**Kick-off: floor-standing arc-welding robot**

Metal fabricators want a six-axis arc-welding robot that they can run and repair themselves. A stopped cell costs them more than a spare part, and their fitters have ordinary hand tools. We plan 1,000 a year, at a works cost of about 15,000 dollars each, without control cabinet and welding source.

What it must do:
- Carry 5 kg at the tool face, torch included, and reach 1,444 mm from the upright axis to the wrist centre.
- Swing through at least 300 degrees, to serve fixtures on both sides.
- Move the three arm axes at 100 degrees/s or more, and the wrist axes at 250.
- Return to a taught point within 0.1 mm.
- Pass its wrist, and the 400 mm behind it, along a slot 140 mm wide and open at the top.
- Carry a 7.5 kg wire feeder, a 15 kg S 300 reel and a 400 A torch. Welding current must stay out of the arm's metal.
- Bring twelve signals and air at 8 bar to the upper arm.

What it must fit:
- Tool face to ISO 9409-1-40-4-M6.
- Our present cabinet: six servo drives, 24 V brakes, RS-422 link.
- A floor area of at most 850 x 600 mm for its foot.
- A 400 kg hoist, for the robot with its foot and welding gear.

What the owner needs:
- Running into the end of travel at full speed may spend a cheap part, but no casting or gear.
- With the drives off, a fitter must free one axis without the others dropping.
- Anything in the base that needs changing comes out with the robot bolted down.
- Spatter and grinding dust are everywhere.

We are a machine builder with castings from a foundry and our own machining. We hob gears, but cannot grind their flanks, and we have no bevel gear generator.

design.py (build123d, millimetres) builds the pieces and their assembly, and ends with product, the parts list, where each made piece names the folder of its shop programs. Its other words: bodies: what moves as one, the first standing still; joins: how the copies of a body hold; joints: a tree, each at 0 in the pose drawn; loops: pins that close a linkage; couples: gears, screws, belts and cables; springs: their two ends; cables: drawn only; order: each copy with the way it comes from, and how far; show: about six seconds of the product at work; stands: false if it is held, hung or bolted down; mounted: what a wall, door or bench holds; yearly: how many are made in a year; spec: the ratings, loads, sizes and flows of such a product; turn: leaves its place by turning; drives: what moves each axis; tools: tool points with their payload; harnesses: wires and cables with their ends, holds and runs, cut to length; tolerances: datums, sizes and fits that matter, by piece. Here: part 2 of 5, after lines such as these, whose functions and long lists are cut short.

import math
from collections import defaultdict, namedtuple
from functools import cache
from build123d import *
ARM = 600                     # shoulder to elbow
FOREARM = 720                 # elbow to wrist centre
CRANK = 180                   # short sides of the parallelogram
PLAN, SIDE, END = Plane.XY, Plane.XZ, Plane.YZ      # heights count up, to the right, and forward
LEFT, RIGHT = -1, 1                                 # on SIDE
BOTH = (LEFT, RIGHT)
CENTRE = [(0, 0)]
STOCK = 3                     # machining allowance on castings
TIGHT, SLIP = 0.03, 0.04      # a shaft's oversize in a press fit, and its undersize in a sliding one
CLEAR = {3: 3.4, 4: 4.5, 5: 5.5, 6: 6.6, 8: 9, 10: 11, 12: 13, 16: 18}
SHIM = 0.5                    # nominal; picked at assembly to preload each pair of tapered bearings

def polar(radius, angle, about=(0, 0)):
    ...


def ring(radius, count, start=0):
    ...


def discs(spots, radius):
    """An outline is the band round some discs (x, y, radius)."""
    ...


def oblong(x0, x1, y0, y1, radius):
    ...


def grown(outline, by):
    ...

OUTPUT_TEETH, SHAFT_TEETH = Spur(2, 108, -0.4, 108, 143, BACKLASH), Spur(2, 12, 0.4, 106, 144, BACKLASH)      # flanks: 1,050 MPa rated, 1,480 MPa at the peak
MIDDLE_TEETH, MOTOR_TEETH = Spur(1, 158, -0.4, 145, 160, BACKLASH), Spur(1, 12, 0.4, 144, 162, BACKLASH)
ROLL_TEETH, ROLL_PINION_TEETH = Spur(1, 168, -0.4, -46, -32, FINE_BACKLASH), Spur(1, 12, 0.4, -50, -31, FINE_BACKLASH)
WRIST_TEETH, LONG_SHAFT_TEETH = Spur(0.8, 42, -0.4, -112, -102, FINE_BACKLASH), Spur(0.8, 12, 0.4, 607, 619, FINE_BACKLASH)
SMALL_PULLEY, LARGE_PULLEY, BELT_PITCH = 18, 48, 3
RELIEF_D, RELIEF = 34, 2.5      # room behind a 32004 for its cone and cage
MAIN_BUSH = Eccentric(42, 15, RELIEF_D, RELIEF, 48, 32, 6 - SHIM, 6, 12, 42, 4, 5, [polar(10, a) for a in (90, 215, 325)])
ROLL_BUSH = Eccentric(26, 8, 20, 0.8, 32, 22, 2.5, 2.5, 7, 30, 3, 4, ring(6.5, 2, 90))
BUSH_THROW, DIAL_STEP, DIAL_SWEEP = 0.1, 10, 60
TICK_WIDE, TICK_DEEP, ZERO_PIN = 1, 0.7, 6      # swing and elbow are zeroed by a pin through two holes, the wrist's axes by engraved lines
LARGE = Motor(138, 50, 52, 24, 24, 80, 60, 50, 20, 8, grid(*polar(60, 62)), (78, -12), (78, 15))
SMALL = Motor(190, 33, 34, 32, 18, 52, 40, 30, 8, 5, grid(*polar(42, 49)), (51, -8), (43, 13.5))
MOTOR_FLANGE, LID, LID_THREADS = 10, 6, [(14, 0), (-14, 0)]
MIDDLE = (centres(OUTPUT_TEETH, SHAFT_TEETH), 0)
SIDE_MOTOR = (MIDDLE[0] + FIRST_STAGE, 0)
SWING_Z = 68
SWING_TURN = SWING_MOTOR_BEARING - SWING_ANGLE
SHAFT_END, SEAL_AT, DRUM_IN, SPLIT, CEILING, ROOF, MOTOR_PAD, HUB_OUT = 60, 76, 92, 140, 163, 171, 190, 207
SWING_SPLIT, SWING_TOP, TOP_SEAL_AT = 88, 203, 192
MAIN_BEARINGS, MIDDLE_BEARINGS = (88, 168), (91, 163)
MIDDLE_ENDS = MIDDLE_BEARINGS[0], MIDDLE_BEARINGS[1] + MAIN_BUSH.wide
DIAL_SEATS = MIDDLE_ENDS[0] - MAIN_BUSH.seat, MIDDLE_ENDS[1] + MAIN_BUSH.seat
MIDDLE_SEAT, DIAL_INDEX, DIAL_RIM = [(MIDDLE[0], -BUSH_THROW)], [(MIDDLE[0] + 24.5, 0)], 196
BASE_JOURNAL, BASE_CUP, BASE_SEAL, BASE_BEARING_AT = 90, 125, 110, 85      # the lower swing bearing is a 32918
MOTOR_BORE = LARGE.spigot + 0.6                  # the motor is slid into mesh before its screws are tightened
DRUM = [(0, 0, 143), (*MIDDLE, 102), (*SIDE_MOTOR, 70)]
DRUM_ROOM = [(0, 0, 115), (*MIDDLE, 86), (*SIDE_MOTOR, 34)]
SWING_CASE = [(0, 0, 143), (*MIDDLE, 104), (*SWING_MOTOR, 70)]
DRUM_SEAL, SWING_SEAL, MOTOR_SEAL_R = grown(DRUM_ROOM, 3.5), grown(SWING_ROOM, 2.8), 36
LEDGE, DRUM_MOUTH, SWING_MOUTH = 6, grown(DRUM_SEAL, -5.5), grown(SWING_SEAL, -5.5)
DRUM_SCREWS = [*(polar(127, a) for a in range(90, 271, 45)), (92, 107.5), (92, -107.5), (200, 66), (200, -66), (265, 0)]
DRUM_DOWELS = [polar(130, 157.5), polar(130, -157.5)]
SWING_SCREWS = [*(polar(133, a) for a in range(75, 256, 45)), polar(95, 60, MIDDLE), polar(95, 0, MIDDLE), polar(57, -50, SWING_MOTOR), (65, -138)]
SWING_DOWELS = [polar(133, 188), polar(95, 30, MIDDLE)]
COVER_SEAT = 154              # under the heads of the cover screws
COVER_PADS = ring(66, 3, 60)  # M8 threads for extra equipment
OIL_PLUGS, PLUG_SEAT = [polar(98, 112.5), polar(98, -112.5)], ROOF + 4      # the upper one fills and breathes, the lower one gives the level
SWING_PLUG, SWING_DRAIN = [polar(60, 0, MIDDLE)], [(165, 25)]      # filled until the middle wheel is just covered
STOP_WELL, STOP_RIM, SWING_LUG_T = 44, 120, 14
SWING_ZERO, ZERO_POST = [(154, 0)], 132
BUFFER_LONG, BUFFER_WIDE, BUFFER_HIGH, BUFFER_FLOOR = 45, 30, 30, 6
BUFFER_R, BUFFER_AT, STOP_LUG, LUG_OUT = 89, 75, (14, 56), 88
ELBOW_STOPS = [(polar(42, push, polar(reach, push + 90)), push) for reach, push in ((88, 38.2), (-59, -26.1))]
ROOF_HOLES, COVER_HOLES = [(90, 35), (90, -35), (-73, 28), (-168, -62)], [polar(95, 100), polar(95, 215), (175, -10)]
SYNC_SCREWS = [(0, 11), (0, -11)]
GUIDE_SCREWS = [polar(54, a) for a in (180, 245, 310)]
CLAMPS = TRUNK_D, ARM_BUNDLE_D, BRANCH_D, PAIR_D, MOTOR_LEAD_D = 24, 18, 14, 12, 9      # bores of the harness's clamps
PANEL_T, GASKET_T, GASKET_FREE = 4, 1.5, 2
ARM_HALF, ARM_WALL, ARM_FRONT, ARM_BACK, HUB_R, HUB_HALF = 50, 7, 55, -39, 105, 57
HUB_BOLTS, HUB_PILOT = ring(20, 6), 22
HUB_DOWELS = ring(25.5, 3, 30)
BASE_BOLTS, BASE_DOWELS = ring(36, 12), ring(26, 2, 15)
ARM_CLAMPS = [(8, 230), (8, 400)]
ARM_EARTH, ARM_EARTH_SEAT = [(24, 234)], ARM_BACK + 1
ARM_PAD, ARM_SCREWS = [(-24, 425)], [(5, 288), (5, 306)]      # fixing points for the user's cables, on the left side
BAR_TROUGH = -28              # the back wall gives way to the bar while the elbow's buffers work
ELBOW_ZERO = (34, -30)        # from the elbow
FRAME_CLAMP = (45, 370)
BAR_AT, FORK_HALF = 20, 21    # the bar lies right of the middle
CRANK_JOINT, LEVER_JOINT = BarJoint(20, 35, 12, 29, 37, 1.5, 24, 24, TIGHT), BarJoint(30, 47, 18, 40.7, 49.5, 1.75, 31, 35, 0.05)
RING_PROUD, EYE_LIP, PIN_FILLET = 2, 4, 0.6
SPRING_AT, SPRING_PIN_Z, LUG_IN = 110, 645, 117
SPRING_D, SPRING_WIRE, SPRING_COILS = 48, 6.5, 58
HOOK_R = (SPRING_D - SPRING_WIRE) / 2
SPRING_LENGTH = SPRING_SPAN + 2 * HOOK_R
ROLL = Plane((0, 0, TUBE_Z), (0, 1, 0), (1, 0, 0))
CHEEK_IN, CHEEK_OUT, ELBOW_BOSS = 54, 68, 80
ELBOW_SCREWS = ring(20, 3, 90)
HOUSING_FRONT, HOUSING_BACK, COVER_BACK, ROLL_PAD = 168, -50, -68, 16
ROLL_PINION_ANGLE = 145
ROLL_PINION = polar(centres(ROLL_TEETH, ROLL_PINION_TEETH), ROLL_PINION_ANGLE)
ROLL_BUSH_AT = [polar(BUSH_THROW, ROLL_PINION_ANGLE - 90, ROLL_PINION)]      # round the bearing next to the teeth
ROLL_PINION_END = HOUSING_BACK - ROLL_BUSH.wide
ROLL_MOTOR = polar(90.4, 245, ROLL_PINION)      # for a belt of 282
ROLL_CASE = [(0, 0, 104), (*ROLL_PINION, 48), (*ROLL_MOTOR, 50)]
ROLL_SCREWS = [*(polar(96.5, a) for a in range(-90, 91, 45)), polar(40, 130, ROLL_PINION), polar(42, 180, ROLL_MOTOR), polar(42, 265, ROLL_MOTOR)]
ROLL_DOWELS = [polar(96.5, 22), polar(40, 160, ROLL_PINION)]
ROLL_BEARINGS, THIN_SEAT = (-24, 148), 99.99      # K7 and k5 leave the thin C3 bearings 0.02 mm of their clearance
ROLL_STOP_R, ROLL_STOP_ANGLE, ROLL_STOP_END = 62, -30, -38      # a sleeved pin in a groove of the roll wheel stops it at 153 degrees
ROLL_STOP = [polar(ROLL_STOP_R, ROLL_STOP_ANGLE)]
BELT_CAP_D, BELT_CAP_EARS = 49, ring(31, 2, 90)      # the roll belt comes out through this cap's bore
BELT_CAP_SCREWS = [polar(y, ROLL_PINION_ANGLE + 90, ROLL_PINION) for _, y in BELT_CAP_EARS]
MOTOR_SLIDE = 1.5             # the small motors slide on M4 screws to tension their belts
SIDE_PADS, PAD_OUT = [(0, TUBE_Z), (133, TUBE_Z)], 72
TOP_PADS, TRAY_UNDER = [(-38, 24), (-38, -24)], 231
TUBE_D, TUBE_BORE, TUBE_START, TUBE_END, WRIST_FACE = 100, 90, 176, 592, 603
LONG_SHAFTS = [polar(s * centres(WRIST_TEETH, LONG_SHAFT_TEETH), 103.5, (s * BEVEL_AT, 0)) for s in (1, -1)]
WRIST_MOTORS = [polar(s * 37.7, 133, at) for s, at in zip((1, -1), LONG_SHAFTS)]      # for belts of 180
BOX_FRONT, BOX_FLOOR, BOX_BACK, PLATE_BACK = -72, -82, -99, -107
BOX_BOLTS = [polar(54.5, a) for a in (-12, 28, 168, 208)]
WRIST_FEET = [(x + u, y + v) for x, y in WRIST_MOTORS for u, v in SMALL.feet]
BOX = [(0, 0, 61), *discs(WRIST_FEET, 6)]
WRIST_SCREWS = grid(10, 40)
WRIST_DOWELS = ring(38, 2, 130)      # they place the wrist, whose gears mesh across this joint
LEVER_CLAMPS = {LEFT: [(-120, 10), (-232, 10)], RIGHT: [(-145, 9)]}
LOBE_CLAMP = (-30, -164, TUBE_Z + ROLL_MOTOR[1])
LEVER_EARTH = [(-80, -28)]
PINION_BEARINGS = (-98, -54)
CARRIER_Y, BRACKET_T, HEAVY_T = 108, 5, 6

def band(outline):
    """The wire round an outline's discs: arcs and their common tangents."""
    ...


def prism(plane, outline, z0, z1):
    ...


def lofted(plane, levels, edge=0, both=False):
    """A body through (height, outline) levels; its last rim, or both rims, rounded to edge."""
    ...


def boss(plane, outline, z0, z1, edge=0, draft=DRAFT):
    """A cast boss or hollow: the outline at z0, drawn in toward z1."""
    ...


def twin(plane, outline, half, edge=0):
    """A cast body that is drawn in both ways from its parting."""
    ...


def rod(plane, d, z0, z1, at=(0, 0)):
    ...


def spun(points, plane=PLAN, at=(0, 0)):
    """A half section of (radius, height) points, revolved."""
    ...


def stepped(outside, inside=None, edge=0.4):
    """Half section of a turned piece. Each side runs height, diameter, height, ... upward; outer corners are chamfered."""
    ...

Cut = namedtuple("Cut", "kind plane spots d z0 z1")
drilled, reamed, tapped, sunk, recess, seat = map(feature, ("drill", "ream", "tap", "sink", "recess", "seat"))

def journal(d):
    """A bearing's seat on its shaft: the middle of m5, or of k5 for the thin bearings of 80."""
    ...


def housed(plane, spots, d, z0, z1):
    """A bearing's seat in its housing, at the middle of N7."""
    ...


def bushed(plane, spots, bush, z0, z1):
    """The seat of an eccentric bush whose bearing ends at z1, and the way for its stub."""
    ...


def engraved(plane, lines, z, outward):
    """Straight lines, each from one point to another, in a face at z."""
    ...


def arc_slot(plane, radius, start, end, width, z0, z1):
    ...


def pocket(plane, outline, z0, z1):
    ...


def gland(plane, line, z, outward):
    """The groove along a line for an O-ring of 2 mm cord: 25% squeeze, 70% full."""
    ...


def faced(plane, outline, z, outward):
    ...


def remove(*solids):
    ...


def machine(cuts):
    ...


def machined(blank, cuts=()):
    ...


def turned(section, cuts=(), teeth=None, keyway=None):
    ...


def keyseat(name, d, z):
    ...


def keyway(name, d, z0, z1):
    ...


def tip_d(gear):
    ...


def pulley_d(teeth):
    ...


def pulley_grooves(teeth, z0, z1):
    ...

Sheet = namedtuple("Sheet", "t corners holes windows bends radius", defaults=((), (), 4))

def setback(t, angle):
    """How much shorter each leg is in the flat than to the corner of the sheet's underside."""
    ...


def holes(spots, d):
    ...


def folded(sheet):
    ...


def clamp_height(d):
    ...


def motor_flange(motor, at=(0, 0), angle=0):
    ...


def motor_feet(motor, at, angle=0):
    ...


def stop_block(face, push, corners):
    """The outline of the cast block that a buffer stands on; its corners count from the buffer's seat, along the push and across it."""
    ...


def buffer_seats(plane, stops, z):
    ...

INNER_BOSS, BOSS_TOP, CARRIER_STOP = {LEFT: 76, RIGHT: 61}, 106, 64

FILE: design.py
@cache
def gear_cover_casting():
    with BuildPart() as part:
        add(lofted(PLAN, [(SPLIT - STOCK, DRUM), (152, grown(DRUM, -0.5)), (ROOF, grown(DRUM, -11))], 8))
        add(spun([(0, 165), (88, 165), (88, 170.5), (62, 180), (0, 180)]))
        add(boss(PLAN, discs(CENTRE, 66), 168, HUB_OUT - 1, 4, draft=4))
        for at in COVER_PADS:
            add(boss(PLAN, discs([at], 12), 168, HUB_OUT + 2, draft=3))
        add(boss(PLAN, discs([MIDDLE], 32), 168, DIAL_RIM, 3, draft=4))
        add([boss(PLAN, discs([at], 14), 168, PLUG_SEAT + 2, 1.5, draft=8) for at in OIL_PLUGS])
        add(boss(PLAN, discs([MIDDLE, (155, 0)], 18), 168, MOTOR_PAD - 1))
        add(boss(PLAN, grown(motor_flange(LARGE, SIDE_MOTOR), 1.5), SPLIT - STOCK, MOTOR_PAD + 2))
        remove(boss(PLAN, discs([SIDE_MOTOR], LARGE.spigot / 2 - STOCK), CEILING - 1, MOTOR_PAD + 6))
        remove(boss(PLAN, DRUM_ROOM, SPLIT + LEDGE, CEILING, 5), boss(PLAN, grown(DRUM_MOUTH, -STOCK), SPLIT - STOCK, SPLIT + LEDGE + 1))
        remove(boss(PLAN, discs(CENTRE, 46), CEILING - 1, 196, 4), boss(PLAN, discs([MIDDLE], 18), CEILING - 1, 182, 3))
    return part.part


GEAR_COVER_IN = [faced(PLAN, grown(DRUM, 2), SPLIT, -1), pocket(PLAN, DRUM_MOUTH, SPLIT, SPLIT + LEDGE + 1), housed(PLAN, CENTRE, 100, CEILING, MAIN_BEARINGS[1] + 20 + SHIM),
                 *bushed(PLAN, MIDDLE_SEAT, MAIN_BUSH, CEILING, MIDDLE_ENDS[1]), gland(PLAN, DRUM_SEAL, SPLIT, -1),
                 drilled(PLAN, DRUM_SCREWS, CLEAR[8], SPLIT, ROOF + 2), reamed(PLAN, DRUM_DOWELS, 6, SPLIT, SPLIT + 9)]
GEAR_COVER_OUT = [faced(PLAN, discs(CENTRE, 80), HUB_OUT, 1), tapped(PLAN, COVER_PADS, 8, HUB_OUT, HUB_OUT - 18),
                  faced(PLAN, grown(motor_flange(LARGE, SIDE_MOTOR), 2), MOTOR_PAD, 1), gland(PLAN, discs([SIDE_MOTOR], MOTOR_SEAL_R), MOTOR_PAD, 1),
                  tapped(PLAN, motor_feet(LARGE, SIDE_MOTOR), 8, MOTOR_PAD, MOTOR_PAD - 13), seat(PLAN, [SIDE_MOTOR], MOTOR_BORE, MOTOR_PAD, CEILING - 1),
                  recess(PLAN, OIL_PLUGS, 20, PLUG_SEAT + 2, PLUG_SEAT), tapped(PLAN, OIL_PLUGS, 12, PLUG_SEAT, CEILING - 4),
                  recess(PLAN, MIDDLE_SEAT, MAIN_BUSH.dial + 1, DIAL_RIM + 1, DIAL_SEATS[1]), drilled(PLAN, DIAL_INDEX, 3, DIAL_RIM, DIAL_RIM - 1)]
SCREW_NOTCHES = [pocket(PLAN, discs([at, polar(16, outward, at)], 9), MOTOR_PAD + 3, COVER_SEAT)
                 for at, outward in zip(DRUM_SCREWS, (*range(90, 271, 45), 70, -70, 70, -70, 0))]


def make_gear_cover():
    return machined(gear_cover_casting(), GEAR_COVER_IN + GEAR_COVER_OUT + SCREW_NOTCHES)


ZERO_EAR = [(*polar(SWING_ZERO[0][0], -SWING_TURN), 8), (*polar(132, -SWING_TURN), 9)]


@cache
def swing_cover_casting():
    with BuildPart() as part:
        add(boss(PLAN, SWING_CASE, SWING_SPLIT + STOCK, SEAL_AT - 1, 4))
        remove(boss(PLAN, grown(SWING_MOUTH, -STOCK), SWING_SPLIT + STOCK, 83, 3))
        add(boss(PLAN, discs(CENTRE, BASE_CUP / 2 + 11), 82, 106, draft=4))
        add(boss(PLAN, discs([MIDDLE], 32), 82, 106, draft=4))
        add(boss(PLAN, discs(SWING_DRAIN, 11), SEAL_AT, SEAL_AT - 4))
        front = Plane((0, 0, 0), (*polar(1, -SWING_TURN), 0), (0, 0, 1))
        add(boss(front, oblong(76, 123, -SWING_LUG_T / 2, SWING_LUG_T / 2, 4), SEAL_AT, 60, 2))      # the stop lug, and the pad that backs the floor over it
        add(boss(front, oblong(62, 118, -20, 20, 6), 82, SWING_SPLIT - 1))
        add(boss(PLAN, ZERO_EAR, SWING_SPLIT + STOCK, SEAL_AT, 2))
        add([boss(PLAN, discs([at], 7), SEAL_AT, 60) for at in (polar(128, 55), polar(128, 233), (200, -25))])      # feet on the mill
        remove(boss(PLAN, discs(CENTRE, BASE_SEAL / 2 - STOCK), 107, 70))
    return part.part


SWING_COVER_IN = [Cut("rim", PLAN, grown(SWING_CASE, 2), 40, SWING_SPLIT + STOCK + 1, SWING_SPLIT), gland(PLAN, SWING_SEAL, SWING_SPLIT, 1),
                  housed(PLAN, CENTRE, BASE_CUP, 106, BASE_BEARING_AT - SHIM), seat(PLAN, CENTRE, BASE_SEAL, BASE_BEARING_AT - SHIM, SEAL_AT - 2),
                  *bushed(PLAN, MIDDLE_SEAT, MAIN_BUSH, 106, MIDDLE_ENDS[0]),
                  faced(PLAN, grown(ZERO_EAR, 2), SWING_SPLIT, 1), reamed(PLAN, [ZERO_EAR[0][:2]], ZERO_PIN, SWING_SPLIT, SEAL_AT - 2),
                  drilled(PLAN, SWING_SCREWS, CLEAR[8], SWING_SPLIT, SEAL_AT - 2), reamed(PLAN, SWING_DOWELS, 6, SWING_SPLIT, SEAL_AT - 2)]
SWING_COVER_OUT = [recess(PLAN, SWING_SCREWS, 16, SEAL_AT - 2, SEAL_AT), recess(PLAN, MIDDLE_SEAT, MAIN_BUSH.dial + 1, SEAL_AT - 2, DIAL_SEATS[0]),
                   drilled(PLAN, DIAL_INDEX, 3, SEAL_AT - 1, SEAL_AT)]
SWING_COVER_DRILLED = [tapped(PLAN, COVER_HOLES, 6, SEAL_AT - 1, 85), tapped(PLAN, SWING_DRAIN, 12, SEAL_AT - 4, 86)]


def make_swing_cover():
    return machined(swing_cover_casting(), SWING_COVER_IN + SWING_COVER_OUT + SWING_COVER_DRILLED)


# The output wheels are forged in one with their shafts; the web stays as forged
WHEEL_R, JOURNAL_R = tip_d(OUTPUT_TEETH) / 2, journal(70) / 2
WEB_LOW = [(46, 108), (48, 118), (50.5, 120), (88.5, 120), (91, 118), (93, 108)]
WEB_MIDDLE = (OUTPUT_TEETH.z0 + OUTPUT_TEETH.z1) / 2
WEB_HIGH = [(r, 2 * WEB_MIDDLE - z) for r, z in WEB_LOW[::-1]]
WHEEL_HUB = [(34, SHAFT_END), (JOURNAL_R, SHAFT_END + 1), (JOURNAL_R, OUTPUT_TEETH.z0), *WEB_LOW[:3]]
WHEEL_BODY = [*WEB_LOW[3:], (WHEEL_R, OUTPUT_TEETH.z0), (WHEEL_R, OUTPUT_TEETH.z1), *WEB_HIGH, (40, OUTPUT_TEETH.z1), (40, MAIN_BEARINGS[1]), (JOURNAL_R, MAIN_BEARINGS[1])]
BOLT_SEAT = 95
SHOULDER_WHEEL = [(0, 55), (10.5, 55), ((HUB_PILOT - 0.02) / 2, 55.5), ((HUB_PILOT - 0.02) / 2, SHAFT_END), *WHEEL_HUB, *WHEEL_BODY,
                  (JOURNAL_R, 187), (34, 188), (30.5, 188), (30, 187.5), (30, BOLT_SEAT), (0, BOLT_SEAT)]
SHOULDER_WHEEL_CUTS = [drilled(PLAN, HUB_BOLTS, CLEAR[10], SHAFT_END, BOLT_SEAT + 1), reamed(PLAN, HUB_DOWELS, 8, SHAFT_END, BOLT_SEAT + 1)]
BASE_STOUTER = (BASE_JOURNAL - 70) / 2
BASE_WHEEL = [(20, SHAFT_END), *((r + BASE_STOUTER, z) for r, z in WHEEL_HUB), *WHEEL_BODY, (JOURNAL_R, 200), (34, 202), (21, 202), (19, 200), (19, SHAFT_END + 1)]
BASE_WHEEL_CUTS = [tapped(PLAN, BASE_BOLTS, 10, SHAFT_END, SHAFT_END + 25), reamed(PLAN, BASE_DOWELS, 6, SHAFT_END, SHAFT_END + 8)]


def forging(section, stouter=0):
    """The wheel's blank: stock all round but on the web, and 5 degrees of draft; its lower hub may be stouter."""
    low, top = min(z for _, z in section) - STOCK, max(z for _, z in section) + STOCK
    under, over = OUTPUT_TEETH.z0 - 2, OUTPUT_TEETH.z1 + 2
    hub = [(r + stouter, z) for r, z in ((37.5, low), (42.3, under - 3), (43.3, under - 0.8), (45.6, under), *WEB_LOW[1:3])]
    return [(0, low), *hub, *WEB_LOW[3:-1], (93.4, under), (WHEEL_R + 2, under), (WHEEL_R + 3.5, WEB_MIDDLE),
            (WHEEL_R + 2, over), (93.4, over), *WEB_HIGH[1:-1], (45.6, over), (39.5, top), (0, top)]


def make_shoulder_wheel():
    return turned(SHOULDER_WHEEL, SHOULDER_WHEEL_CUTS, OUTPUT_TEETH)


def make_base_wheel():
    return turned(BASE_WHEEL, BASE_WHEEL_CUTS, OUTPUT_TEETH)


PINION_SHAFT = stepped((MIDDLE_BEARINGS[0] + 0.5, journal(20), SHAFT_TEETH.z0, tip_d(SHAFT_TEETH), SHAFT_TEETH.z1, journal(20), MIDDLE_BEARINGS[1] + 14.5))
MIDDLE_KEY_AT = 153.7
PINION_SHAFT_CUTS = [keyseat("Key 6x18", 20, MIDDLE_KEY_AT)]


def make_pinion_shaft():
    return turned(PINION_SHAFT, PINION_SHAFT_CUTS, SHAFT_TEETH)


MIDDLE_WHEEL = stepped((SHAFT_TEETH.z1, 36, MIDDLE_TEETH.z0, tip_d(MIDDLE_TEETH), MIDDLE_TEETH.z1, 29, MIDDLE_BEARINGS[1]),
                       (SHAFT_TEETH.z1, 20 - TIGHT, MIDDLE_BEARINGS[1]))
MIDDLE_WHEEL_CUTS = [drilled(PLAN, ring(48, 8), 22, MIDDLE_TEETH.z1, MIDDLE_TEETH.z0 - 1)]
MIDDLE_WHEEL_KEYWAY = keyway("Key 6x18", 20, SHAFT_TEETH.z1, MIDDLE_BEARINGS[1])


def make_middle_wheel():
    return turned(MIDDLE_WHEEL, MIDDLE_WHEEL_CUTS, MIDDLE_TEETH, MIDDLE_WHEEL_KEYWAY)


MOTOR_PINION = stepped((MOTOR_TEETH.z0, tip_d(MOTOR_TEETH), MOTOR_TEETH.z1, 10 + TIGHT / 2, 182), (MOTOR_TEETH.z0, CLEAR[4], 182))      # chilled, so that it enters the shaft without force


def make_motor_pinion():
    return turned(MOTOR_PINION, teeth=MOTOR_TEETH)


BUSH_PLAY, BUSH_RING_AT, BUSH_RING = 0.02, 8.7, 28.5      # the pressed cup takes half of that play


def bush_section(bush):
    stub, end = bush.stub - 0.1, bush.seat - 0.5
    groove = (BUSH_RING_AT - 1.35, BUSH_RING + 0.3, BUSH_RING_AT + 1.35, stub) if bush == MAIN_BUSH else ()
    return stepped((-bush.wide, bush.d - BUSH_PLAY, bush.back, stub, *groove, end), edge=0.3)


def bush_cuts(bush):
    bearing = [(0, BUSH_THROW)]
    return [housed(PLAN, bearing, bush.bore, -bush.wide, 0), recess(PLAN, bearing, bush.relief, 0, bush.relief_deep),
            tapped(PLAN, bush.screws, bush.screw, bush.relief_deep, bush.seat + 2),
            *[tapped(PLAN, CENTRE, 6, bush.relief_deep, bush.seat + 2)] * (bush == MAIN_BUSH)]      # for a puller, and then a plug or a grease nipple


def dial_section(bush):
    r, hole = bush.dial / 2, 4.5 * (bush == MAIN_BUSH)
    return [(hole, 0), (r, 0), (r, bush.dial_t - 0.4), (r - 0.4, bush.dial_t), (hole, bush.dial_t)]


def dial_cuts(bush):
    r, top = bush.dial / 2, bush.dial_t
    ticks = [(polar(r - (2.5 if a else 5), side + a), polar(r + 1, side + a)) for side in (0, 180) for a in range(-DIAL_SWEEP, DIAL_SWEEP + 1, DIAL_STEP)]
    return [sunk(PLAN, bush.screws, bush.screw, top, -1), drilled(PLAN, [polar(r - 6.5, a) for a in (20, 160)], 3, top, -1), engraved(PLAN, ticks, top, 1)]      # the plain holes take a pin spanner


def make_eccentric_bush():
    return turned(bush_section(MAIN_BUSH), bush_cuts(MAIN_BUSH))


def make_bush_dial():
    return turned(dial_section(MAIN_BUSH), dial_cuts(MAIN_BUSH))


def make_roll_bush():
    return turned(bush_section(ROLL_BUSH), bush_cuts(ROLL_BUSH))


def make_roll_dial():
    return turned(dial_section(ROLL_BUSH), dial_cuts(ROLL_BUSH))


# The carrier stops on a shoulder of the frame. The bearing's inner ring, which stands still, floats on its g6 journal
SUPPORT_AT, SUPPORT_JOURNAL = 47, 79.98
BEARING_CARRIER = stepped((SUPPORT_AT - 2, SUPPORT_JOURNAL, CARRIER_STOP, 90 + 2 * TIGHT, SEAL_AT), (SUPPORT_AT - 2, 72, SEAL_AT))


def make_bearing_carrier():
    return turned(BEARING_CARRIER)


def motor_cap(motor):
    return [(0, 0, motor.cap), (motor.ear_at, 0, motor.ear)]


def lid_screws(motor):
    return [polar(motor.cap - 6, 120), polar(motor.cap - 6, 240), (motor.ear_at + motor.ear - 7, 0)]


def lid_casting(motor):
    with BuildPart() as part:
        add(boss(PLAN, motor_cap(motor), -2, LID, 1.5))
        if motor == LARGE:
            add(boss(PLAN, discs(CENTRE, 27), LID - 1, LID + 3, 1.5, draft=15))
    return part.part


def lid_cuts(motor):
    bridge = [tapped(PLAN, LID_THREADS, 4, LID, -2)] if motor == SMALL else []
    return [faced(PLAN, grown(motor_cap(motor), 2), 0, -1), sunk(PLAN, lid_screws(motor), 3, LID, -1), *bridge]


def make_large_motor_lid():
    return machined(lid_casting(LARGE), lid_cuts(LARGE))


def make_small_motor_lid():
    return machined(lid_casting(SMALL), lid_cuts(SMALL))


# Lies on the frame's hub, holds the harness over the hollow shaft, and leads it into the lower arm
GUIDE_T, HARNESS_Y = 6, ARM_HALF - ARM_WALL - clamp_height(ARM_BUNDLE_D)
GUIDE_FACE = HARNESS_Y + clamp_height(ARM_BUNDLE_D) + GUIDE_T
GUIDE_BEND = GUIDE_FACE - setback(GUIDE_T, 90)
GUIDE_CLAMP = (FRAME_CLAMP[0], FRAME_CLAMP[1] - SWING_Z - SWING_TOP)
GUIDE_END = GUIDE_BEND - setback(GUIDE_T, 90) + GUIDE_CLAMP[1] + 12
GUIDE_SHEET = Sheet(GUIDE_T, [(-62, -20), (-30, -57), (40, -52), (56, -25), (56, GUIDE_END), (30, GUIDE_END), (5, GUIDE_BEND + 15), (5, 28), (-62, 28)],
                    [*holes(GUIDE_SCREWS, CLEAR[5]), (0, 0, 32)], bends=[((5, GUIDE_BEND), (56, GUIDE_BEND), 90)])
GUIDE_CUTS = [tapped(SIDE, [GUIDE_CLAMP], 6, -GUIDE_FACE, GUIDE_T + 2 - GUIDE_FACE)]


def make_harness_guide():
    return machined(folded(GUIDE_SHEET), GUIDE_CUTS)


SYNC_SHEET = Sheet(2, [(-8, -20), (17, -20), (17, -3), (12, 0), (17, 3), (17, 20), (-8, 20)], holes(SYNC_SCREWS, CLEAR[4]), radius=1)


def make_sync_plate():
    return folded(SYNC_SHEET)


LIFTING_SHEET = Sheet(HEAVY_T, [(-24, -20), (24, -20), (24, 80), (-24, 80)], [(0, 0, CLEAR[8]), (0, 54, 28)], bends=[((-24, 18), (24, 18), 35)])


def make_lifting_eye():
    return folded(LIFTING_SHEET)


# Each hook lies in the groove between two thimbles, which are pressed on a ball bearing; the end coil shuts them in.
EYE_HALF, GROOVE_R = 4, HOOK_R - SPRING_WIRE / 2 - 0.05
SPRING_PIN_SECTION = stepped((SPRING_AT - EYE_HALF - 4, 16, SPRING_AT - EYE_HALF, journal(12), SPLIT - 1))      # ends short, so that its screw clamps bearing, spacer and lug
SPRING_PIN_CUTS = [tapped(PLAN, CENTRE, 8, SPLIT - 1, SPLIT - 15)]
SPRING_SPACER = stepped((EYE_HALF, 17, LUG_IN - SPRING_AT), (EYE_HALF, 12.5, LUG_IN - SPRING_AT))
SPRING_THIMBLE = [(14.3, 0), (GROOVE_R, 0), (GROOVE_R, 1.6), (19.5, 4.1), (19.5, 5.2), (19.2, 5.5), (12.3, 5.5), (12, 5.2), (12, EYE_HALF), (13.99, EYE_HALF), (13.99, 0.3)]


def make_spring_pin():
    return turned(SPRING_PIN_SECTION, SPRING_PIN_CUTS)


def make_spring_spacer():
    return turned(SPRING_SPACER)


def make_spring_thimble():
    return turned(SPRING_THIMBLE)

def make_balance_spring():
    with BuildPart() as part:
        add(spun(stepped((2 * HOOK_R - 1, SPRING_D, SPRING_LENGTH - 2 * HOOK_R + 1), (2 * HOOK_R - 1, SPRING_D - 2 * SPRING_WIRE, SPRING_LENGTH - 2 * HOOK_R + 1), edge=0)))
        for centre, way in ((HOOK_R, 1), (SPRING_LENGTH - HOOK_R, -1)):
            wire = Face(Pos(0, 0, centre) * band([(HOOK_R, 0, SPRING_WIRE / 2 - 0.01)]))
            add(Solid.revolve(wire, 180, Axis((0, 0, centre), (0, way, 0))))
            add(Solid.extrude(Rot(0, 0, 180) * wire, (0, 0, way * HOOK_R)))
        Box(2 * SPRING_D, 2 * SPRING_D, SPRING_LENGTH, align=(Align.CENTER, Align.CENTER, Align.MIN), mode=Mode.INTERSECT)      # the length runs to the wire's middle
    return part.part


# ================================================================ lower arm, about the shoulder
ELBOW = [(0, ARM)]
COLUMN = [*oblong(ARM_BACK, ARM_FRONT, 20, 500, 14), (37, ARM - 22, 14), (0, ARM, 34)]
ARM_IN = ARM_HALF - ARM_WALL
ARM_WINDOW = oblong(-27, 27, 506, 570, 12)
ELBOW_BEARING, ELBOW_SEAL = 28, 43.5      # each bearing lies packed in grease between a blind seat and a lip seal
ELBOW_BUFFERS = buffer_seats(SIDE, ELBOW_STOPS, BAR_AT)
MARK_SCREW = [(-21, 7)]


@cache
def lower_arm_casting():
    with BuildPart() as part:
        add(twin(SIDE, COLUMN, ARM_HALF, 9))
        add(twin(SIDE, discs(CENTRE, HUB_R), HUB_HALF, 6))
        add(twin(SIDE, oblong(24, ARM_FRONT + 3, 482, 496, 6.5), ARM_HALF + 1.5, 4.5))            # band under the window
        add(boss(SIDE, discs(ARM_PAD, 8), LEFT * 45, LEFT * (ARM_HALF + 1.5), 1, draft=8))
        add(boss(END, oblong(-46, 4, -26, 40, 4), 92, HUB_R + 3, 1.5))                            # pad for the calibration mark
        add(boss(SIDE, discs(CENTRE, 50), LEFT * 50, LEFT * (SHAFT_END + 2), draft=10))
        flanks = [polar(3.6, angle + way * 90, polar(r, angle)) for angle, way in zip(STOP_LUG, (1, -1)) for r in (75, HUB_R - 2)]
        add(boss(SIDE, discs([*flanks, polar(HUB_R - 2, sum(STOP_LUG) / 2)], 4), LEFT * 48, LEFT * LUG_OUT, 2))      # meets the buffers
        remove(twin(SIDE, [*grown(COLUMN[:-1], -ARM_WALL), (0, ARM + 40, 24)], ARM_IN, 4))
        remove(twin(SIDE, discs(CENTRE, HUB_R - ARM_WALL - 1), ARM_IN - 0.5, 4))
        remove(prism(SIDE, [(0, 0), polar(140, -32), (0, -160), (-160, -60), (-120, 215), (-20, 215)], 1 - ARM_IN, ARM_IN - 1))
        remove(prism(SIDE, [(-60, 440), (-10, 440), (-10, ARM - 18), (70, ARM - 18), (70, ARM + 60), (-60, ARM + 60)], 1 - ARM_IN, ARM_IN - 1))
        remove(prism(END, ARM_WINDOW, 30, 70))
        add(prism(PLAN, oblong(ARM_BACK + 2, BAR_TROUGH + ARM_WALL, -ARM_IN - 4, 8, 5), 215, 440))
        remove(prism(PLAN, oblong(ARM_BACK - 12, BAR_TROUGH, -BAR_AT - 19, 19 - BAR_AT, 5), 210, 445))
        add(boss(END, discs(ARM_EARTH, 9), ARM_BACK + 3, ARM_BACK + 14, 2))
        for s in BOTH:
            add(boss(SIDE, discs(ELBOW, 31), s * 40, s * (ARM_HALF + 2)))
            add(boss(SIDE, discs(ELBOW, 31), s * 40, s * 20, 5, draft=8))
        for (face, push), corners in zip(ELBOW_STOPS, ([(0, -18), (0, 18), (8, 18), (39, -18)], [(0, -17), (0, 18), (16, 2), (22, 46)])):      # each leans on the front wall
            add(boss(SIDE, stop_block(face, push, corners), ARM_IN + 1, BAR_AT - BUFFER_WIDE / 2, 2, draft=0.8))
        remove(rod(SIDE, 36, RIGHT * 38, RIGHT * 60, polar(CRANK, 106)))      # room for the crank pin's washer
        remove(rod(SIDE, 84, RIGHT * 38, RIGHT * 60), *(boss(SIDE, discs(ELBOW, 18.5), s * (ARM_HALF + 3), s * (ELBOW_BEARING + 2), 3, draft=5) for s in BOTH))
    return part.part


def elbow_seat(s):
    return [faced(SIDE, discs(ELBOW, 33), s * (ARM_HALF + 0.5), s), housed(SIDE, ELBOW, 42, s * (ARM_HALF + 0.5), s * ELBOW_BEARING),
            recess(SIDE, ELBOW, RELIEF_D, s * ELBOW_BEARING, s * (ELBOW_BEARING - RELIEF))]


LOWER_ARM_CUTS = [faced(SIDE, discs(CENTRE, 52), LEFT * SHAFT_END, LEFT), seat(SIDE, CENTRE, HUB_PILOT, LEFT * SHAFT_END, LEFT * 54),
                  tapped(SIDE, HUB_BOLTS, 10, LEFT * SHAFT_END, LEFT * 38), reamed(SIDE, [(x, -z) for x, z in HUB_DOWELS], 8, LEFT * SHAFT_END, LEFT * 50.5), *elbow_seat(LEFT),
                  reamed(SIDE, [(ELBOW_ZERO[0], ARM + ELBOW_ZERO[1])], ZERO_PIN, LEFT * ARM_HALF, LEFT * 40),
                  seat(SIDE, CENTRE, THIN_SEAT, HUB_HALF, SUPPORT_AT), recess(SIDE, CENTRE, 92, SUPPORT_AT, 41), *elbow_seat(RIGHT)]
ARM_EARTH_CUTS = [recess(END, ARM_EARTH, 14, ARM_BACK, ARM_EARTH_SEAT)]
LOWER_ARM_DRILLED = [*(tapped(SIDE, ARM_CLAMPS, 6, s * ARM_HALF, s * 40) for s in BOTH), tapped(END, MARK_SCREW, 6, HUB_R + 3, HUB_R - 13),
                     *(tapped(plane, CENTRE, 6, 1, -12) for plane in ELBOW_BUFFERS), tapped(END, ARM_EARTH, 5, ARM_BACK, ARM_BACK + 16),
                     tapped(SIDE, ARM_PAD, 6, LEFT * (ARM_HALF + 1.5), LEFT * 40), tapped(SIDE, ARM_SCREWS, 4, LEFT * ARM_HALF, LEFT * 40)]


def make_lower_arm():
    return machined(lower_arm_casting(), LOWER_ARM_CUTS + ARM_EARTH_CUTS + LOWER_ARM_DRILLED)


BAR_PIN = [(-CRANK, 0)]
CRANK_FORK = [(-128, -17), *BAR_PIN]      # dog-legged to clear the bar when the arm folds


@cache
def crank_casting():
    with BuildPart() as part:
        add(twin(SIDE.offset(BAR_AT), [(0, 0, 42), (-120, -18, 21)], BUFFER_WIDE / 2, 2))
        add(twin(SIDE.offset(BAR_AT), discs(CRANK_FORK, 19), FORK_HALF + 2, 2))
        add(boss(SIDE, discs(CENTRE, 38), BAR_AT + 10, SHAFT_END + STOCK))
    return part.part


CRANK_CUTS = [faced(SIDE, discs(CENTRE, 40), SHAFT_END, RIGHT), Cut("rim", SIDE, discs(CENTRE, 55), 20, SHAFT_END, BAR_AT + BUFFER_WIDE / 2 + 1),
              seat(SIDE, CENTRE, HUB_PILOT, SHAFT_END, 54), tapped(SIDE, HUB_BOLTS, 10, SHAFT_END, 40), reamed(SIDE, HUB_DOWELS, 8, SHAFT_END, 50.5),
              faced(SIDE, discs(CRANK_FORK, 21), BAR_AT + FORK_HALF, RIGHT), reamed(SIDE, BAR_PIN, 24, BAR_AT + FORK_HALF, BAR_AT - FORK_HALF - 3),
              faced(SIDE, discs(CRANK_FORK, 21), BAR_AT - FORK_HALF, LEFT),
              pocket(PLAN, oblong(-CRANK - 35, -CRANK + 56, -BAR_AT - 12, -BAR_AT + 12, 8.5), 24, -41)]


def make_crank():
    return machined(crank_casting(), CRANK_CUTS)


BAR_EYES = {(0, 0): CRANK_JOINT, (0, ARM): LEVER_JOINT}


def eye_outline(eye, joint):
    """The large eye is drawn out toward the shank, which gives it flats for the vise."""
    return discs([eye, *[(0, ARM - 10)] * (joint == LEVER_JOINT)], joint.eye)


@cache
def parallel_bar_casting():
    with BuildPart() as part:
        sections = [(12, 14, 8), (70, 16, 10), (ARM / 2, 17, 17), (ARM - 70, 17, 15), (ARM - 12, 14, 8)]
        add(lofted(SIDE, [(-y, oblong(-deep, deep, -wide, wide, wide - 2)) for y, deep, wide in sections]))
        for s in BOTH:      # a flute down each side
            remove(lofted(SIDE, [(-y, discs([(0, s * (wide + lift)), (0, s * (wide + 12))], 5)) for (y, _, wide), lift in zip(sections[1:4], (4, 1.5, 3))]))
        for eye, joint in BAR_EYES.items():
            add(twin(PLAN, eye_outline(eye, joint), joint.wide / 2 + EYE_LIP + 2, 1.5))
    return part.part


def eye_cuts(eye, joint):
    ring_half, half = joint.wide / 2, joint.wide / 2 + EYE_LIP
    return [*(faced(PLAN, grown(eye_outline(eye, joint), 2), s * half, s) for s in BOTH), housed(PLAN, [eye], joint.outside, half, -ring_half),
            recess(PLAN, [eye], joint.outside - 5, -ring_half, -half - 1), Cut("groove", PLAN, [eye], joint.clip, ring_half + joint.clip_t + 0.1, ring_half)]


BAR_CUTS = [cut for eye, joint in BAR_EYES.items() for cut in eye_cuts(eye, joint)]


def make_parallel_bar():
    return machined(parallel_bar_casting(), BAR_CUTS)


def bar_pin(joint, left, right):
    """A bar pin between outer faces, about the middle of its bearing."""
    shoulder = -joint.wide / 2 - RING_PROUD
    return stepped((left - 3, joint.hole + 5, left, joint.hole + joint.tight, shoulder, journal(joint.bore), right - 0.5)), [tapped(PLAN, CENTRE, 6, right - 0.5, right - 15)]


def bar_sleeve(joint, right):
    """The sleeve on a bar pin's thin end, which clamps the inner ring."""
    start = joint.wide / 2 + RING_PROUD
    return stepped((start, joint.hole + joint.tight, right), (start, joint.bore - 0.01, right))


def filleted_pin(joint, section, cuts):
    with BuildPart() as part:
        with BuildSketch(Plane.XZ) as sketch:
            Polygon(*section, align=None)
            fillet(sketch.vertices().sort_by_distance((joint.bore / 2, -joint.wide / 2 - RING_PROUD))[0], PIN_FILLET)
        revolve(axis=Axis.Z)
        machine(cuts)
    return part.part


PIN_ENDS = FORK_HALF + 0.2, CHEEK_OUT - BAR_AT + 0.2      # proud of the forks, so that the washers bear on the sleeves
CRANK_PIN, LEVER_PIN = bar_pin(CRANK_JOINT, -FORK_HALF, PIN_ENDS[0]), bar_pin(LEVER_JOINT, -CHEEK_OUT - BAR_AT, PIN_ENDS[1])
CRANK_SLEEVE, LEVER_SLEEVE = map(bar_sleeve, BAR_EYES.values(), PIN_ENDS)
WASHER_T = 4
END_WASHER, LEVER_WASHER = ([(3.3, 0), (r - 0.4, 0), (r, 0.4), (r, 3.2), (r - 0.8, WASHER_T), (6.8, WASHER_T), (3.3, 0.5)] for r in (14, 18))


def make_crank_pin():
    return filleted_pin(CRANK_JOINT, *CRANK_PIN)


def make_lever_pin():
    return filleted_pin(LEVER_JOINT, *LEVER_PIN)


def make_crank_sleeve():
    return turned(CRANK_SLEEVE)


def make_lever_sleeve():
    return turned(LEVER_SLEEVE)


def make_end_washer():
    return turned(END_WASHER)


def make_lever_washer():
    return turned(LEVER_WASHER)


PIN_END = SPRING_AT + EYE_HALF
ELBOW_PIN = stepped((ELBOW_BEARING, journal(20), ELBOW_SEAL, 26 - 0.02, ELBOW_BOSS, 54, ELBOW_BOSS + 5, 17, SPRING_AT - EYE_HALF, journal(12), PIN_END))
ELBOW_PIN = [(13.5 if (r, z) == (8.5, ELBOW_BOSS + 5) else r, z) for r, z in ELBOW_PIN]      # its stem is a cone
ELBOW_PIN_CUTS = [tapped(PLAN, CENTRE, 8, PIN_END, PIN_END - 17), sunk(PLAN, ELBOW_SCREWS, 5, ELBOW_BOSS + 5, ELBOW_BOSS - 1)]


def make_elbow_pin():
    return turned(ELBOW_PIN, ELBOW_PIN_CUTS)


# ================================================================ elbow housing, about the elbow
ROLL_FLANGE = motor_flange(SMALL, ROLL_MOTOR, 90)
GEAR_ROOM = [(0, 0, 89), (*ROLL_PINION, 32), (*ROLL_MOTOR, 32)]
BELT_ROOM = [(*ROLL_PINION, 29), (*ROLL_MOTOR, 28)]


@cache
def elbow_housing_casting():
    with BuildPart() as part:
        add(spun([(0, -30), (66, -30), (62, -10), (62, 138), (69, 144), (69, HOUSING_FRONT - 2), (66, HOUSING_FRONT + STOCK), (0, HOUSING_FRONT + STOCK)], ROLL))
        add(boss(ROLL, ROLL_CASE, HOUSING_BACK - STOCK, -32, 3))
        add(boss(ROLL, grown(ROLL_CASE, -7), -36, -22, 6))
        add(boss(ROLL, grown(BELT_ROOM, 9), -26, ROLL_PAD - 1, 6))
        add([boss(ROLL, discs([at], 6.5), 4, ROLL_PAD + 2) for at in BELT_CAP_SCREWS])
        add(boss(ROLL, grown(ROLL_FLANGE, 2), -34, ROLL_PAD + 2))
        for s in BOTH:
            add(boss(SIDE, [(0, 0, 46), (118, 104, 12), (-16, 104, 12)], s * CHEEK_IN, s * (CHEEK_OUT + 1), 5))
            add(boss(SIDE, [(-8, -19, 39), (-140, -19, 39), (-232, 0, 20)], s * CHEEK_IN, s * (CHEEK_OUT - 1), 5))
            add(boss(SIDE, oblong(-24, 100, 82, 114, 8), s * (CHEEK_IN + 1), s * 40))
            add(boss(SIDE, discs(CENTRE, 33), s * 60, s * (ELBOW_BOSS + 2), draft=8))
            add(boss(SIDE, discs(BAR_PIN, 28), s * CHEEK_IN, s * (CHEEK_OUT + 2), draft=5))
            remove(boss(SIDE, [(-220, -9, 7), (-236, -6, 5.5)], s * CHEEK_OUT, s * (CHEEK_IN - 1), draft=5))
            add(boss(SIDE, oblong(31 - CRANK, -24, -8, 2, 4), s * 64, s * (CHEEK_OUT + 4), 2, draft=8))
        add(prism(SIDE, discs([(80, 43), (116, 92)], 4), -CHEEK_IN - 1, CHEEK_IN + 1))      # web between the cheeks' front edges
        add(boss(SIDE, discs([ELBOW_ZERO], 10), LEFT * CHEEK_IN, LEFT * (CHEEK_OUT + 2), 2))
        for x, z in SIDE_PADS:
            add(boss(SIDE, discs([(x, z - 10), (x, z + 12)], 12), LEFT * 52, LEFT * (PAD_OUT + 2), draft=4))
        add(boss(PLAN, discs(TOP_PADS, 11), 205, TRAY_UNDER + 2))
        add(boss(SIDE, discs([LOBE_CLAMP[::2]], 10), 148, -LOBE_CLAMP[1]))
        remove(spun([(0, -40), (46, -40), (46, -8), (54, 0), (54, 134), (46, 142), (46, 180), (0, 180)], ROLL))
        remove(boss(ROLL, GEAR_ROOM, HOUSING_BACK - STOCK, -29, 2))
        remove(boss(ROLL, BELT_ROOM, -32, 7, 2))
        remove(prism(END, oblong(-CHEEK_OUT - 8, 5 - CHEEK_IN, 21, 32, 4), HOUSING_BACK - STOCK, HOUSING_BACK + 0.5))      # the joint face is set back behind the bar pin's boss
    return part.part


def cheek_cuts(s):
    return [faced(SIDE, discs(CENTRE, 33), s * ELBOW_BOSS, s), seat(SIDE, CENTRE, 26, s * ELBOW_BOSS, s * (CHEEK_IN - 1)),
            tapped(SIDE, ELBOW_SCREWS, 5, s * ELBOW_BOSS, s * (ELBOW_BOSS - 13)), faced(SIDE, discs(BAR_PIN, 28), s * CHEEK_OUT, s),
            tapped(SIDE, LEVER_CLAMPS[s], 6, s * (CHEEK_OUT - 1), s * (CHEEK_IN - 2))]


HOUSING_CUTS = [faced(ROLL, grown(ROLL_CASE, 2), HOUSING_BACK, -1), seat(ROLL, CENTRE, THIN_SEAT, -29, ROLL_BEARINGS[0] + 10),
                seat(ROLL, [ROLL_PINION], BELT_CAP_D, 7, ROLL_PAD), recess(ROLL, [ROLL_MOTOR], SMALL.spigot + MOTOR_SLIDE, 7, ROLL_PAD + 3),
                tapped(ROLL, ROLL_SCREWS, 5, HOUSING_BACK, HOUSING_BACK + 12), reamed(ROLL, ROLL_DOWELS, 6, HOUSING_BACK, HOUSING_BACK + 8), reamed(ROLL, ROLL_STOP, 8, -29, ROLL_STOP_END + 20),
                faced(ROLL, discs(CENTRE, 71), HOUSING_FRONT, 1), seat(ROLL, CENTRE, THIN_SEAT, HOUSING_FRONT, ROLL_BEARINGS[1]),
                faced(ROLL, grown(ROLL_FLANGE, 2), ROLL_PAD, 1), recess(ROLL, BELT_CAP_SCREWS, 16, ROLL_PAD + 3, ROLL_PAD), engraved(ROLL, [((52, 0), (64, 0))], HOUSING_FRONT, 1),
                *cheek_cuts(LEFT), faced(SIDE, oblong(-16, 149, 94, 148, 12), LEFT * PAD_OUT, LEFT), tapped(SIDE, SIDE_PADS, 8, LEFT * PAD_OUT, LEFT * 60),
                seat(SIDE, BAR_PIN, LEVER_JOINT.hole, LEFT * CHEEK_OUT, CHEEK_OUT + 3), reamed(SIDE, [ELBOW_ZERO], ZERO_PIN, LEFT * (CHEEK_OUT + 2), LEFT * (CHEEK_IN - 1)),
                *cheek_cuts(RIGHT), recess(SIDE, LEVER_EARTH, 14, CHEEK_OUT, CHEEK_OUT - 1.5), tapped(SIDE, LEVER_EARTH, 5, CHEEK_OUT - 1.5, CHEEK_IN - 2),
                faced(PLAN, discs(TOP_PADS, 13), TRAY_UNDER, 1), tapped(PLAN, TOP_PADS, 8, TRAY_UNDER, TRAY_UNDER - 14)]
HOUSING_DRILLED = [tapped(ROLL, motor_feet(SMALL, ROLL_MOTOR, 90), 4, ROLL_PAD, ROLL_PAD - 12), tapped(ROLL, BELT_CAP_SCREWS, 4, ROLL_PAD, ROLL_PAD - 8),
                   tapped(SIDE, [LOBE_CLAMP[::2]], 6, -LOBE_CLAMP[1], -LOBE_CLAMP[1] - 9)]


def make_elbow_housing():
    return machined(elbow_housing_casting(), HOUSING_CUTS + HOUSING_DRILLED)


@cache
def roll_cover_casting():
    with BuildPart() as part:
        add(boss(PLAN, ROLL_CASE, HOUSING_BACK + STOCK, HOUSING_BACK - 11.5, 3))
        add(boss(PLAN, [(0, 0, 84), (*ROLL_PINION, 24)], HOUSING_BACK - 9, COVER_BACK, 3, draft=10))
        remove(boss(PLAN, discs(CENTRE, 64), COVER_BACK - 1, HOUSING_BACK + 4))
    return part.part


ROLL_COVER_CUTS = [faced(PLAN, grown(ROLL_CASE, 2), HOUSING_BACK, 1), *bushed(PLAN, ROLL_BUSH_AT, ROLL_BUSH, HOUSING_BACK, ROLL_PINION_END),
                   drilled(PLAN, ROLL_SCREWS, CLEAR[5], HOUSING_BACK, HOUSING_BACK - 12),
                   reamed(PLAN, ROLL_DOWELS, 6, HOUSING_BACK, HOUSING_BACK - 12),
                   seat(PLAN, CENTRE, 140, COVER_BACK, COVER_BACK + 12), recess(PLAN, ROLL_SCREWS, 10, HOUSING_BACK - 12, HOUSING_BACK - 10),
                   recess(PLAN, ROLL_BUSH_AT, ROLL_BUSH.dial + 1, COVER_BACK, ROLL_PINION_END - ROLL_BUSH.seat),
                   engraved(PLAN, [[polar(r, ROLL_PINION_ANGLE, ROLL_PINION) for r in (16.5, 20)]], COVER_BACK, -1)]


def make_roll_cover():
    return machined(roll_cover_casting(), ROLL_COVER_CUTS)


# ---------------------------------------------------------------- tube and roll drive
SPINDLE_BORE, SPINDLE_END, ROLL_KEY_AT = 68, -58, -34
SPINDLE_THREAD = (80, 1.5, SPINDLE_END, -47)
TUBE_SPINDLE = stepped((SPINDLE_END, 80, -47, 77.6, -44, journal(80), -12, 78, 146, journal(80), ROLL_BEARINGS[1] + 10, 85, HOUSING_FRONT + 2, TUBE_D, TUBE_START + 14, TUBE_BORE - 0.1, TUBE_START + 26),
                       (SPINDLE_END, SPINDLE_BORE, TUBE_START + 26))
TUBE_SPINDLE_CUTS = [keyseat("Key 8x14", 80, ROLL_KEY_AT), engraved(END, [((0, HOUSING_FRONT + 3), (0, HOUSING_FRONT + 14))], TUBE_D / 2, 1)]
# The nose is welded on rough. Its face, spigot, seats and holes are cut afterwards, true to the spindle's journals and keyseat.
TUBE_NOSE = stepped((TUBE_END - 18, TUBE_BORE - 0.1, TUBE_END - 12, TUBE_D, WRIST_FACE + 2), (TUBE_END - 18, 22, WRIST_FACE + 2))
NOSE_BEARING_AT = 589
TUBE_NOSE_CUTS = [faced(PLAN, discs(CENTRE, 52), WRIST_FACE, 1), Cut("rim", PLAN, discs(CENTRE, 56), 10.1, WRIST_FACE, WRIST_FACE - 3),
                  housed(PLAN, LONG_SHAFTS, 21, WRIST_FACE, NOSE_BEARING_AT), drilled(PLAN, LONG_SHAFTS, 17, NOSE_BEARING_AT, TUBE_END - 19),
                  tapped(PLAN, WRIST_SCREWS, 6, WRIST_FACE, WRIST_FACE - 12), reamed(PLAN, WRIST_DOWELS, 6, WRIST_FACE, WRIST_FACE - 8)]
# Matched to the distance between the housing's shoulders, so that the lock nut clamps the inner rings and not the balls
ROLL_SLEEVE = stepped((ROLL_BEARINGS[0] + 10, 86, ROLL_BEARINGS[1]), (ROLL_BEARINGS[0] + 10, 81, ROLL_BEARINGS[1]))
TUBE_FROM, TUBE_TO = TUBE_START + 14, TUBE_END - 12


def make_tube_spindle():
    return turned(TUBE_SPINDLE, TUBE_SPINDLE_CUTS)


def make_forearm_tube():
    return turned(stepped((TUBE_FROM, TUBE_D, TUBE_TO), (TUBE_FROM, TUBE_BORE, TUBE_TO), edge=0))


def make_tube_nose():
    return turned(TUBE_NOSE, TUBE_NOSE_CUTS)


def make_roll_sleeve():
    return turned(ROLL_SLEEVE)


ROLL_WHEEL_BORE = journal(80) - 0.02      # warmed to go on; its teeth are cut on this bore
ROLL_WHEEL = stepped((BOX_FRONT, 120, ROLL_TEETH.z0, tip_d(ROLL_TEETH), ROLL_TEETH.z1, 92, -25, 86, ROLL_BEARINGS[0]), (BOX_FRONT, 98, ROLL_TEETH.z0, ROLL_WHEEL_BORE, ROLL_BEARINGS[0]))
ROLL_WHEEL_CUTS = [tapped(PLAN, BOX_BOLTS, 5, BOX_FRONT, BOX_FRONT + 12),
                   arc_slot(PLAN, ROLL_STOP_R, ROLL_STOP_ANGLE - 152.5, ROLL_STOP_ANGLE + 152.5, 13, ROLL_TEETH.z1, ROLL_STOP_END - 1)]
ROLL_WHEEL_KEYWAY = keyway("Key 8x14", 80, ROLL_TEETH.z0, ROLL_BEARINGS[0])
ROLL_PULLEY_AT, ROLL_PULLEY_BACK = 7, -8.5
ROLL_JOURNAL = journal(10)
ROLL_PINION_SECTION = stepped((ROLL_PINION_END, ROLL_JOURNAL, ROLL_PINION_TEETH.z0, tip_d(ROLL_PINION_TEETH), ROLL_PINION_TEETH.z1, 10, -17, 13,
                               ROLL_PULLEY_BACK, ROLL_JOURNAL, ROLL_PULLEY_AT + 8))
PULLEY_KEY_AT = 6.5
ROLL_PINION_CUTS = [keyseat("Key 3x8", 10, ROLL_PULLEY_BACK + PULLEY_KEY_AT)]
PULLEY_SPACER = stepped((ROLL_PULLEY_BACK + 12.5, 14, ROLL_PULLEY_AT), (ROLL_PULLEY_BACK + 12.5, 10.2, ROLL_PULLEY_AT), edge=0.2)
BELT_CAP = [(0, 0, 26), *discs(BELT_CAP_EARS, 6)]
BELT_CAP_CUTS = [Cut("rim", PLAN, discs(CENTRE, 40), 40 - (BELT_CAP_D - 0.05) / 2, ROLL_PULLEY_AT, ROLL_PAD), seat(PLAN, CENTRE, 26.01, ROLL_PULLEY_AT, ROLL_PULLEY_AT + 8.2),
                 recess(PLAN, CENTRE, 20, ROLL_PULLEY_AT + 8.2, ROLL_PAD), drilled(PLAN, BELT_CAP_EARS, CLEAR[4], ROLL_PAD, ROLL_PAD + 5)]


def make_pulley_spacer():
    return turned(PULLEY_SPACER)


def make_belt_cap():
    return machined(prism(PLAN, BELT_CAP, ROLL_PULLEY_AT, ROLL_PAD + 4), BELT_CAP_CUTS)


def lock_nut_section(bore):
    return stepped((0, 96, 10), (0, bore, 10), edge=0)


NUT_LOCKS = ring(44, 2, 45)      # set screws that bite into the roll wheel
LOCK_NUT_CUTS = [drilled(PLAN, ring(44, 4), 4, 10, 4), tapped(PLAN, NUT_LOCKS, 4, 10, -2)]      # the plain holes take a pin spanner


def make_lock_nut():
    return turned(lock_nut_section(SPINDLE_THREAD[0]), LOCK_NUT_CUTS)


def make_roll_wheel():
    return turned(ROLL_WHEEL, ROLL_WHEEL_CUTS, ROLL_TEETH, ROLL_WHEEL_KEYWAY)


def make_roll_pinion():
    return turned(ROLL_PINION_SECTION, ROLL_PINION_CUTS, ROLL_PINION_TEETH)


# Each belt runs between the large pulley's flange and the small pulley's hub.
LARGE_PULLEY_SECTION = stepped((-12.5, pulley_d(LARGE_PULLEY), -3, 49, -1.5, 14, 0), (-12.5, 10.02, 0))
LARGE_PULLEY_KEYWAY, LARGE_GROOVES = keyway("Key 3x8", 10, -12.5, 0), (-12.5, -3)
SMALL_R, SMALL_BORE, SMALL_END = pulley_d(SMALL_PULLEY) / 2, SMALL.shaft / 2 + 0.01, -22      # its coned nose finds its way into the belt
SMALL_PULLEY_SECTION = [(SMALL_BORE + 0.4, SMALL_END), (SMALL_R - 1.4, SMALL_END), (SMALL_R, SMALL_END + 1.4), (SMALL_R, -12), (10.1, -12), (10.5, -11.6), (10.5, -3.9), (10.1, -3.5),
                        (SMALL_BORE + 0.4, -3.5), (SMALL_BORE, -3.9), (SMALL_BORE, SMALL_END + 0.4)]
SET_SCREW_AT = -7.8      # over the key
SMALL_PULLEY_CUTS, SMALL_GROOVES = [tapped(END, [(0, SET_SCREW_AT)], 3, 10.5, 2.5)], (SMALL_END, -12.2)
SMALL_PULLEY_KEYWAY = keyway("Key 3x8", SMALL.shaft, SMALL_END, -3.5)


def make_large_pulley():
    with BuildPart() as part:
        add(turned(LARGE_PULLEY_SECTION, keyway=LARGE_PULLEY_KEYWAY))
        remove(*pulley_grooves(LARGE_PULLEY, *LARGE_GROOVES))
    return part.part


def make_small_pulley():
    with BuildPart() as part:
        add(turned(SMALL_PULLEY_SECTION, SMALL_PULLEY_CUTS, keyway=SMALL_PULLEY_KEYWAY))
        remove(*pulley_grooves(SMALL_PULLEY, *SMALL_GROOVES))
    return part.part


BELT_BOX_CUTS = [*(pocket(PLAN, [(*shaft, 25.5), (*motor, 13)], BOX_BACK, BOX_FLOOR) for shaft, motor in zip(LONG_SHAFTS, WRIST_MOTORS)),
                 housed(PLAN, LONG_SHAFTS, 26, BOX_FLOOR, BOX_FLOOR + 8), drilled(PLAN, LONG_SHAFTS, 20, BOX_FLOOR + 8, BOX_FRONT + 3),
                 drilled(PLAN, BOX_BOLTS, CLEAR[5], BOX_BACK, BOX_FRONT + 3), Cut("rim", PLAN, discs(CENTRE, 95), 46 + SLIP, BOX_FRONT + 2, BOX_FRONT)]
# Through these plugged holes each belt is watched into mesh, and its span is gauged while the motor is pulled outward
BELT_WINDOWS = [Plane((s * 7, s * (WRIST_FEET[0][1] + 6), BOX_FLOOR - 8), z_dir=(0, s, 0)) for s in (1, -1)]
BELT_BOX_DRILLED = [cut for plane in BELT_WINDOWS for cut in (drilled(plane, CENTRE, 10.5, 0, -36), tapped(plane, CENTRE, 12, 0, -13))]
MOTOR_PLATE_CUTS = [recess(PLAN, WRIST_MOTORS, SMALL.spigot + MOTOR_SLIDE, PLATE_BACK, BOX_BACK + 1), tapped(PLAN, WRIST_FEET, 4, PLATE_BACK, BOX_BACK + 2),
                    drilled(PLAN, BOX_BOLTS, CLEAR[5], PLATE_BACK, BOX_BACK + 1)]
END_PLATE_SCREWS = [(x + u, y + v) for x, y in WRIST_MOTORS for u, v in LID_THREADS]
# Wide holes let each motor keep its belt's setting. A finger grips the harness at the motors' front ends, so that 250 mm of it lie along the axis
# and twist by 600 degrees a metre at most. It fills a third of the bush, and is laid into the bush's hole through a slot, with its plugs on.
BRIDGE_T, BRIDGE_HOLE, BRIDGE_BORE, BRIDGE_EDGE, GRIP_FACE, GRIP_AT = 4, 26, 20, 18, 27, 166
GRIP_BEND = GRIP_FACE + BRIDGE_T - setback(BRIDGE_T, 90)
GRIP_END = GRIP_BEND - setback(BRIDGE_T, 90) + GRIP_AT + 9
END_SHEET = Sheet(BRIDGE_T, [(-31, 58), (-24, 0), (-14, -58), (31, -58), (31, -40), (BRIDGE_EDGE, -22), (BRIDGE_EDGE, -9), (GRIP_END, -9), (GRIP_END, 9), (BRIDGE_EDGE, 9), (BRIDGE_EDGE, 58)],
                  [*holes(END_PLATE_SCREWS, 6), (0, 0, BRIDGE_HOLE)], [discs([(0, 0), polar(45, 140)], PAIR_D / 2)], bends=[((GRIP_BEND, 9), (GRIP_BEND, -9), 90)])
END_CUTS = [tapped(END, [(0, GRIP_AT)], 6, GRIP_FACE + BRIDGE_T, GRIP_FACE - 2)]


USER_OUTLETS = [polar(48, 60), polar(48, 88)]      # signals and air, beside the roll motor's end
USER_SHEET = Sheet(PANEL_T, [*discs(LID_THREADS, 8), *discs(USER_OUTLETS, 11)], holes(LID_THREADS, CLEAR[4]))
USER_CUTS = [tapped(PLAN, USER_OUTLETS, 12, PANEL_T, -4)]


def make_user_plate():
    return machined(folded(USER_SHEET), USER_CUTS)


def make_belt_box():
    return machined(prism(PLAN, BOX, BOX_BACK, BOX_FRONT + 2), BELT_BOX_CUTS + BELT_BOX_DRILLED)


def make_motor_plate():
    return machined(prism(PLAN, BOX, PLATE_BACK, BOX_BACK), MOTOR_PLATE_CUTS)


def make_cable_bridge():
    return machined(folded(END_SHEET), END_CUTS)


# The pinion stands between the nose bearing and a pilot bearing in the fork, so that its teeth stay parallel under load. The belt box's
# shoulder holds the shaft forward, and a circlip DIN 471 12 x 1 before the nose bearing holds it rearward
PILOT_AT, PILOT_D, PILOT_SHOULDER, END_PLAY = FOREARM + PINION_BEARINGS[0], 5.99, 7.4, 0.4
SHAFT_CLIP_AT, SHAFT_CLIP_D, SHAFT_CLIP_T = NOSE_BEARING_AT + 5 + END_PLAY, 11.5, 1
LONG_SHAFT = stepped((BOX_FLOOR - 12, journal(10), BOX_FLOOR + 8, 12, SHAFT_CLIP_AT, SHAFT_CLIP_D, SHAFT_CLIP_AT + SHAFT_CLIP_T + 0.1, 12, NOSE_BEARING_AT + 8, 8,
                      LONG_SHAFT_TEETH.z0, tip_d(LONG_SHAFT_TEETH), LONG_SHAFT_TEETH.z1, PILOT_SHOULDER, PILOT_AT - 1, PILOT_D, PILOT_AT + 5.5))
LONG_SHAFT_CUTS = [tapped(PLAN, CENTRE, 4, BOX_FLOOR - 12, BOX_FLOOR - 4), keyseat("Key 3x8", 10, BOX_FLOOR - PULLEY_KEY_AT)]
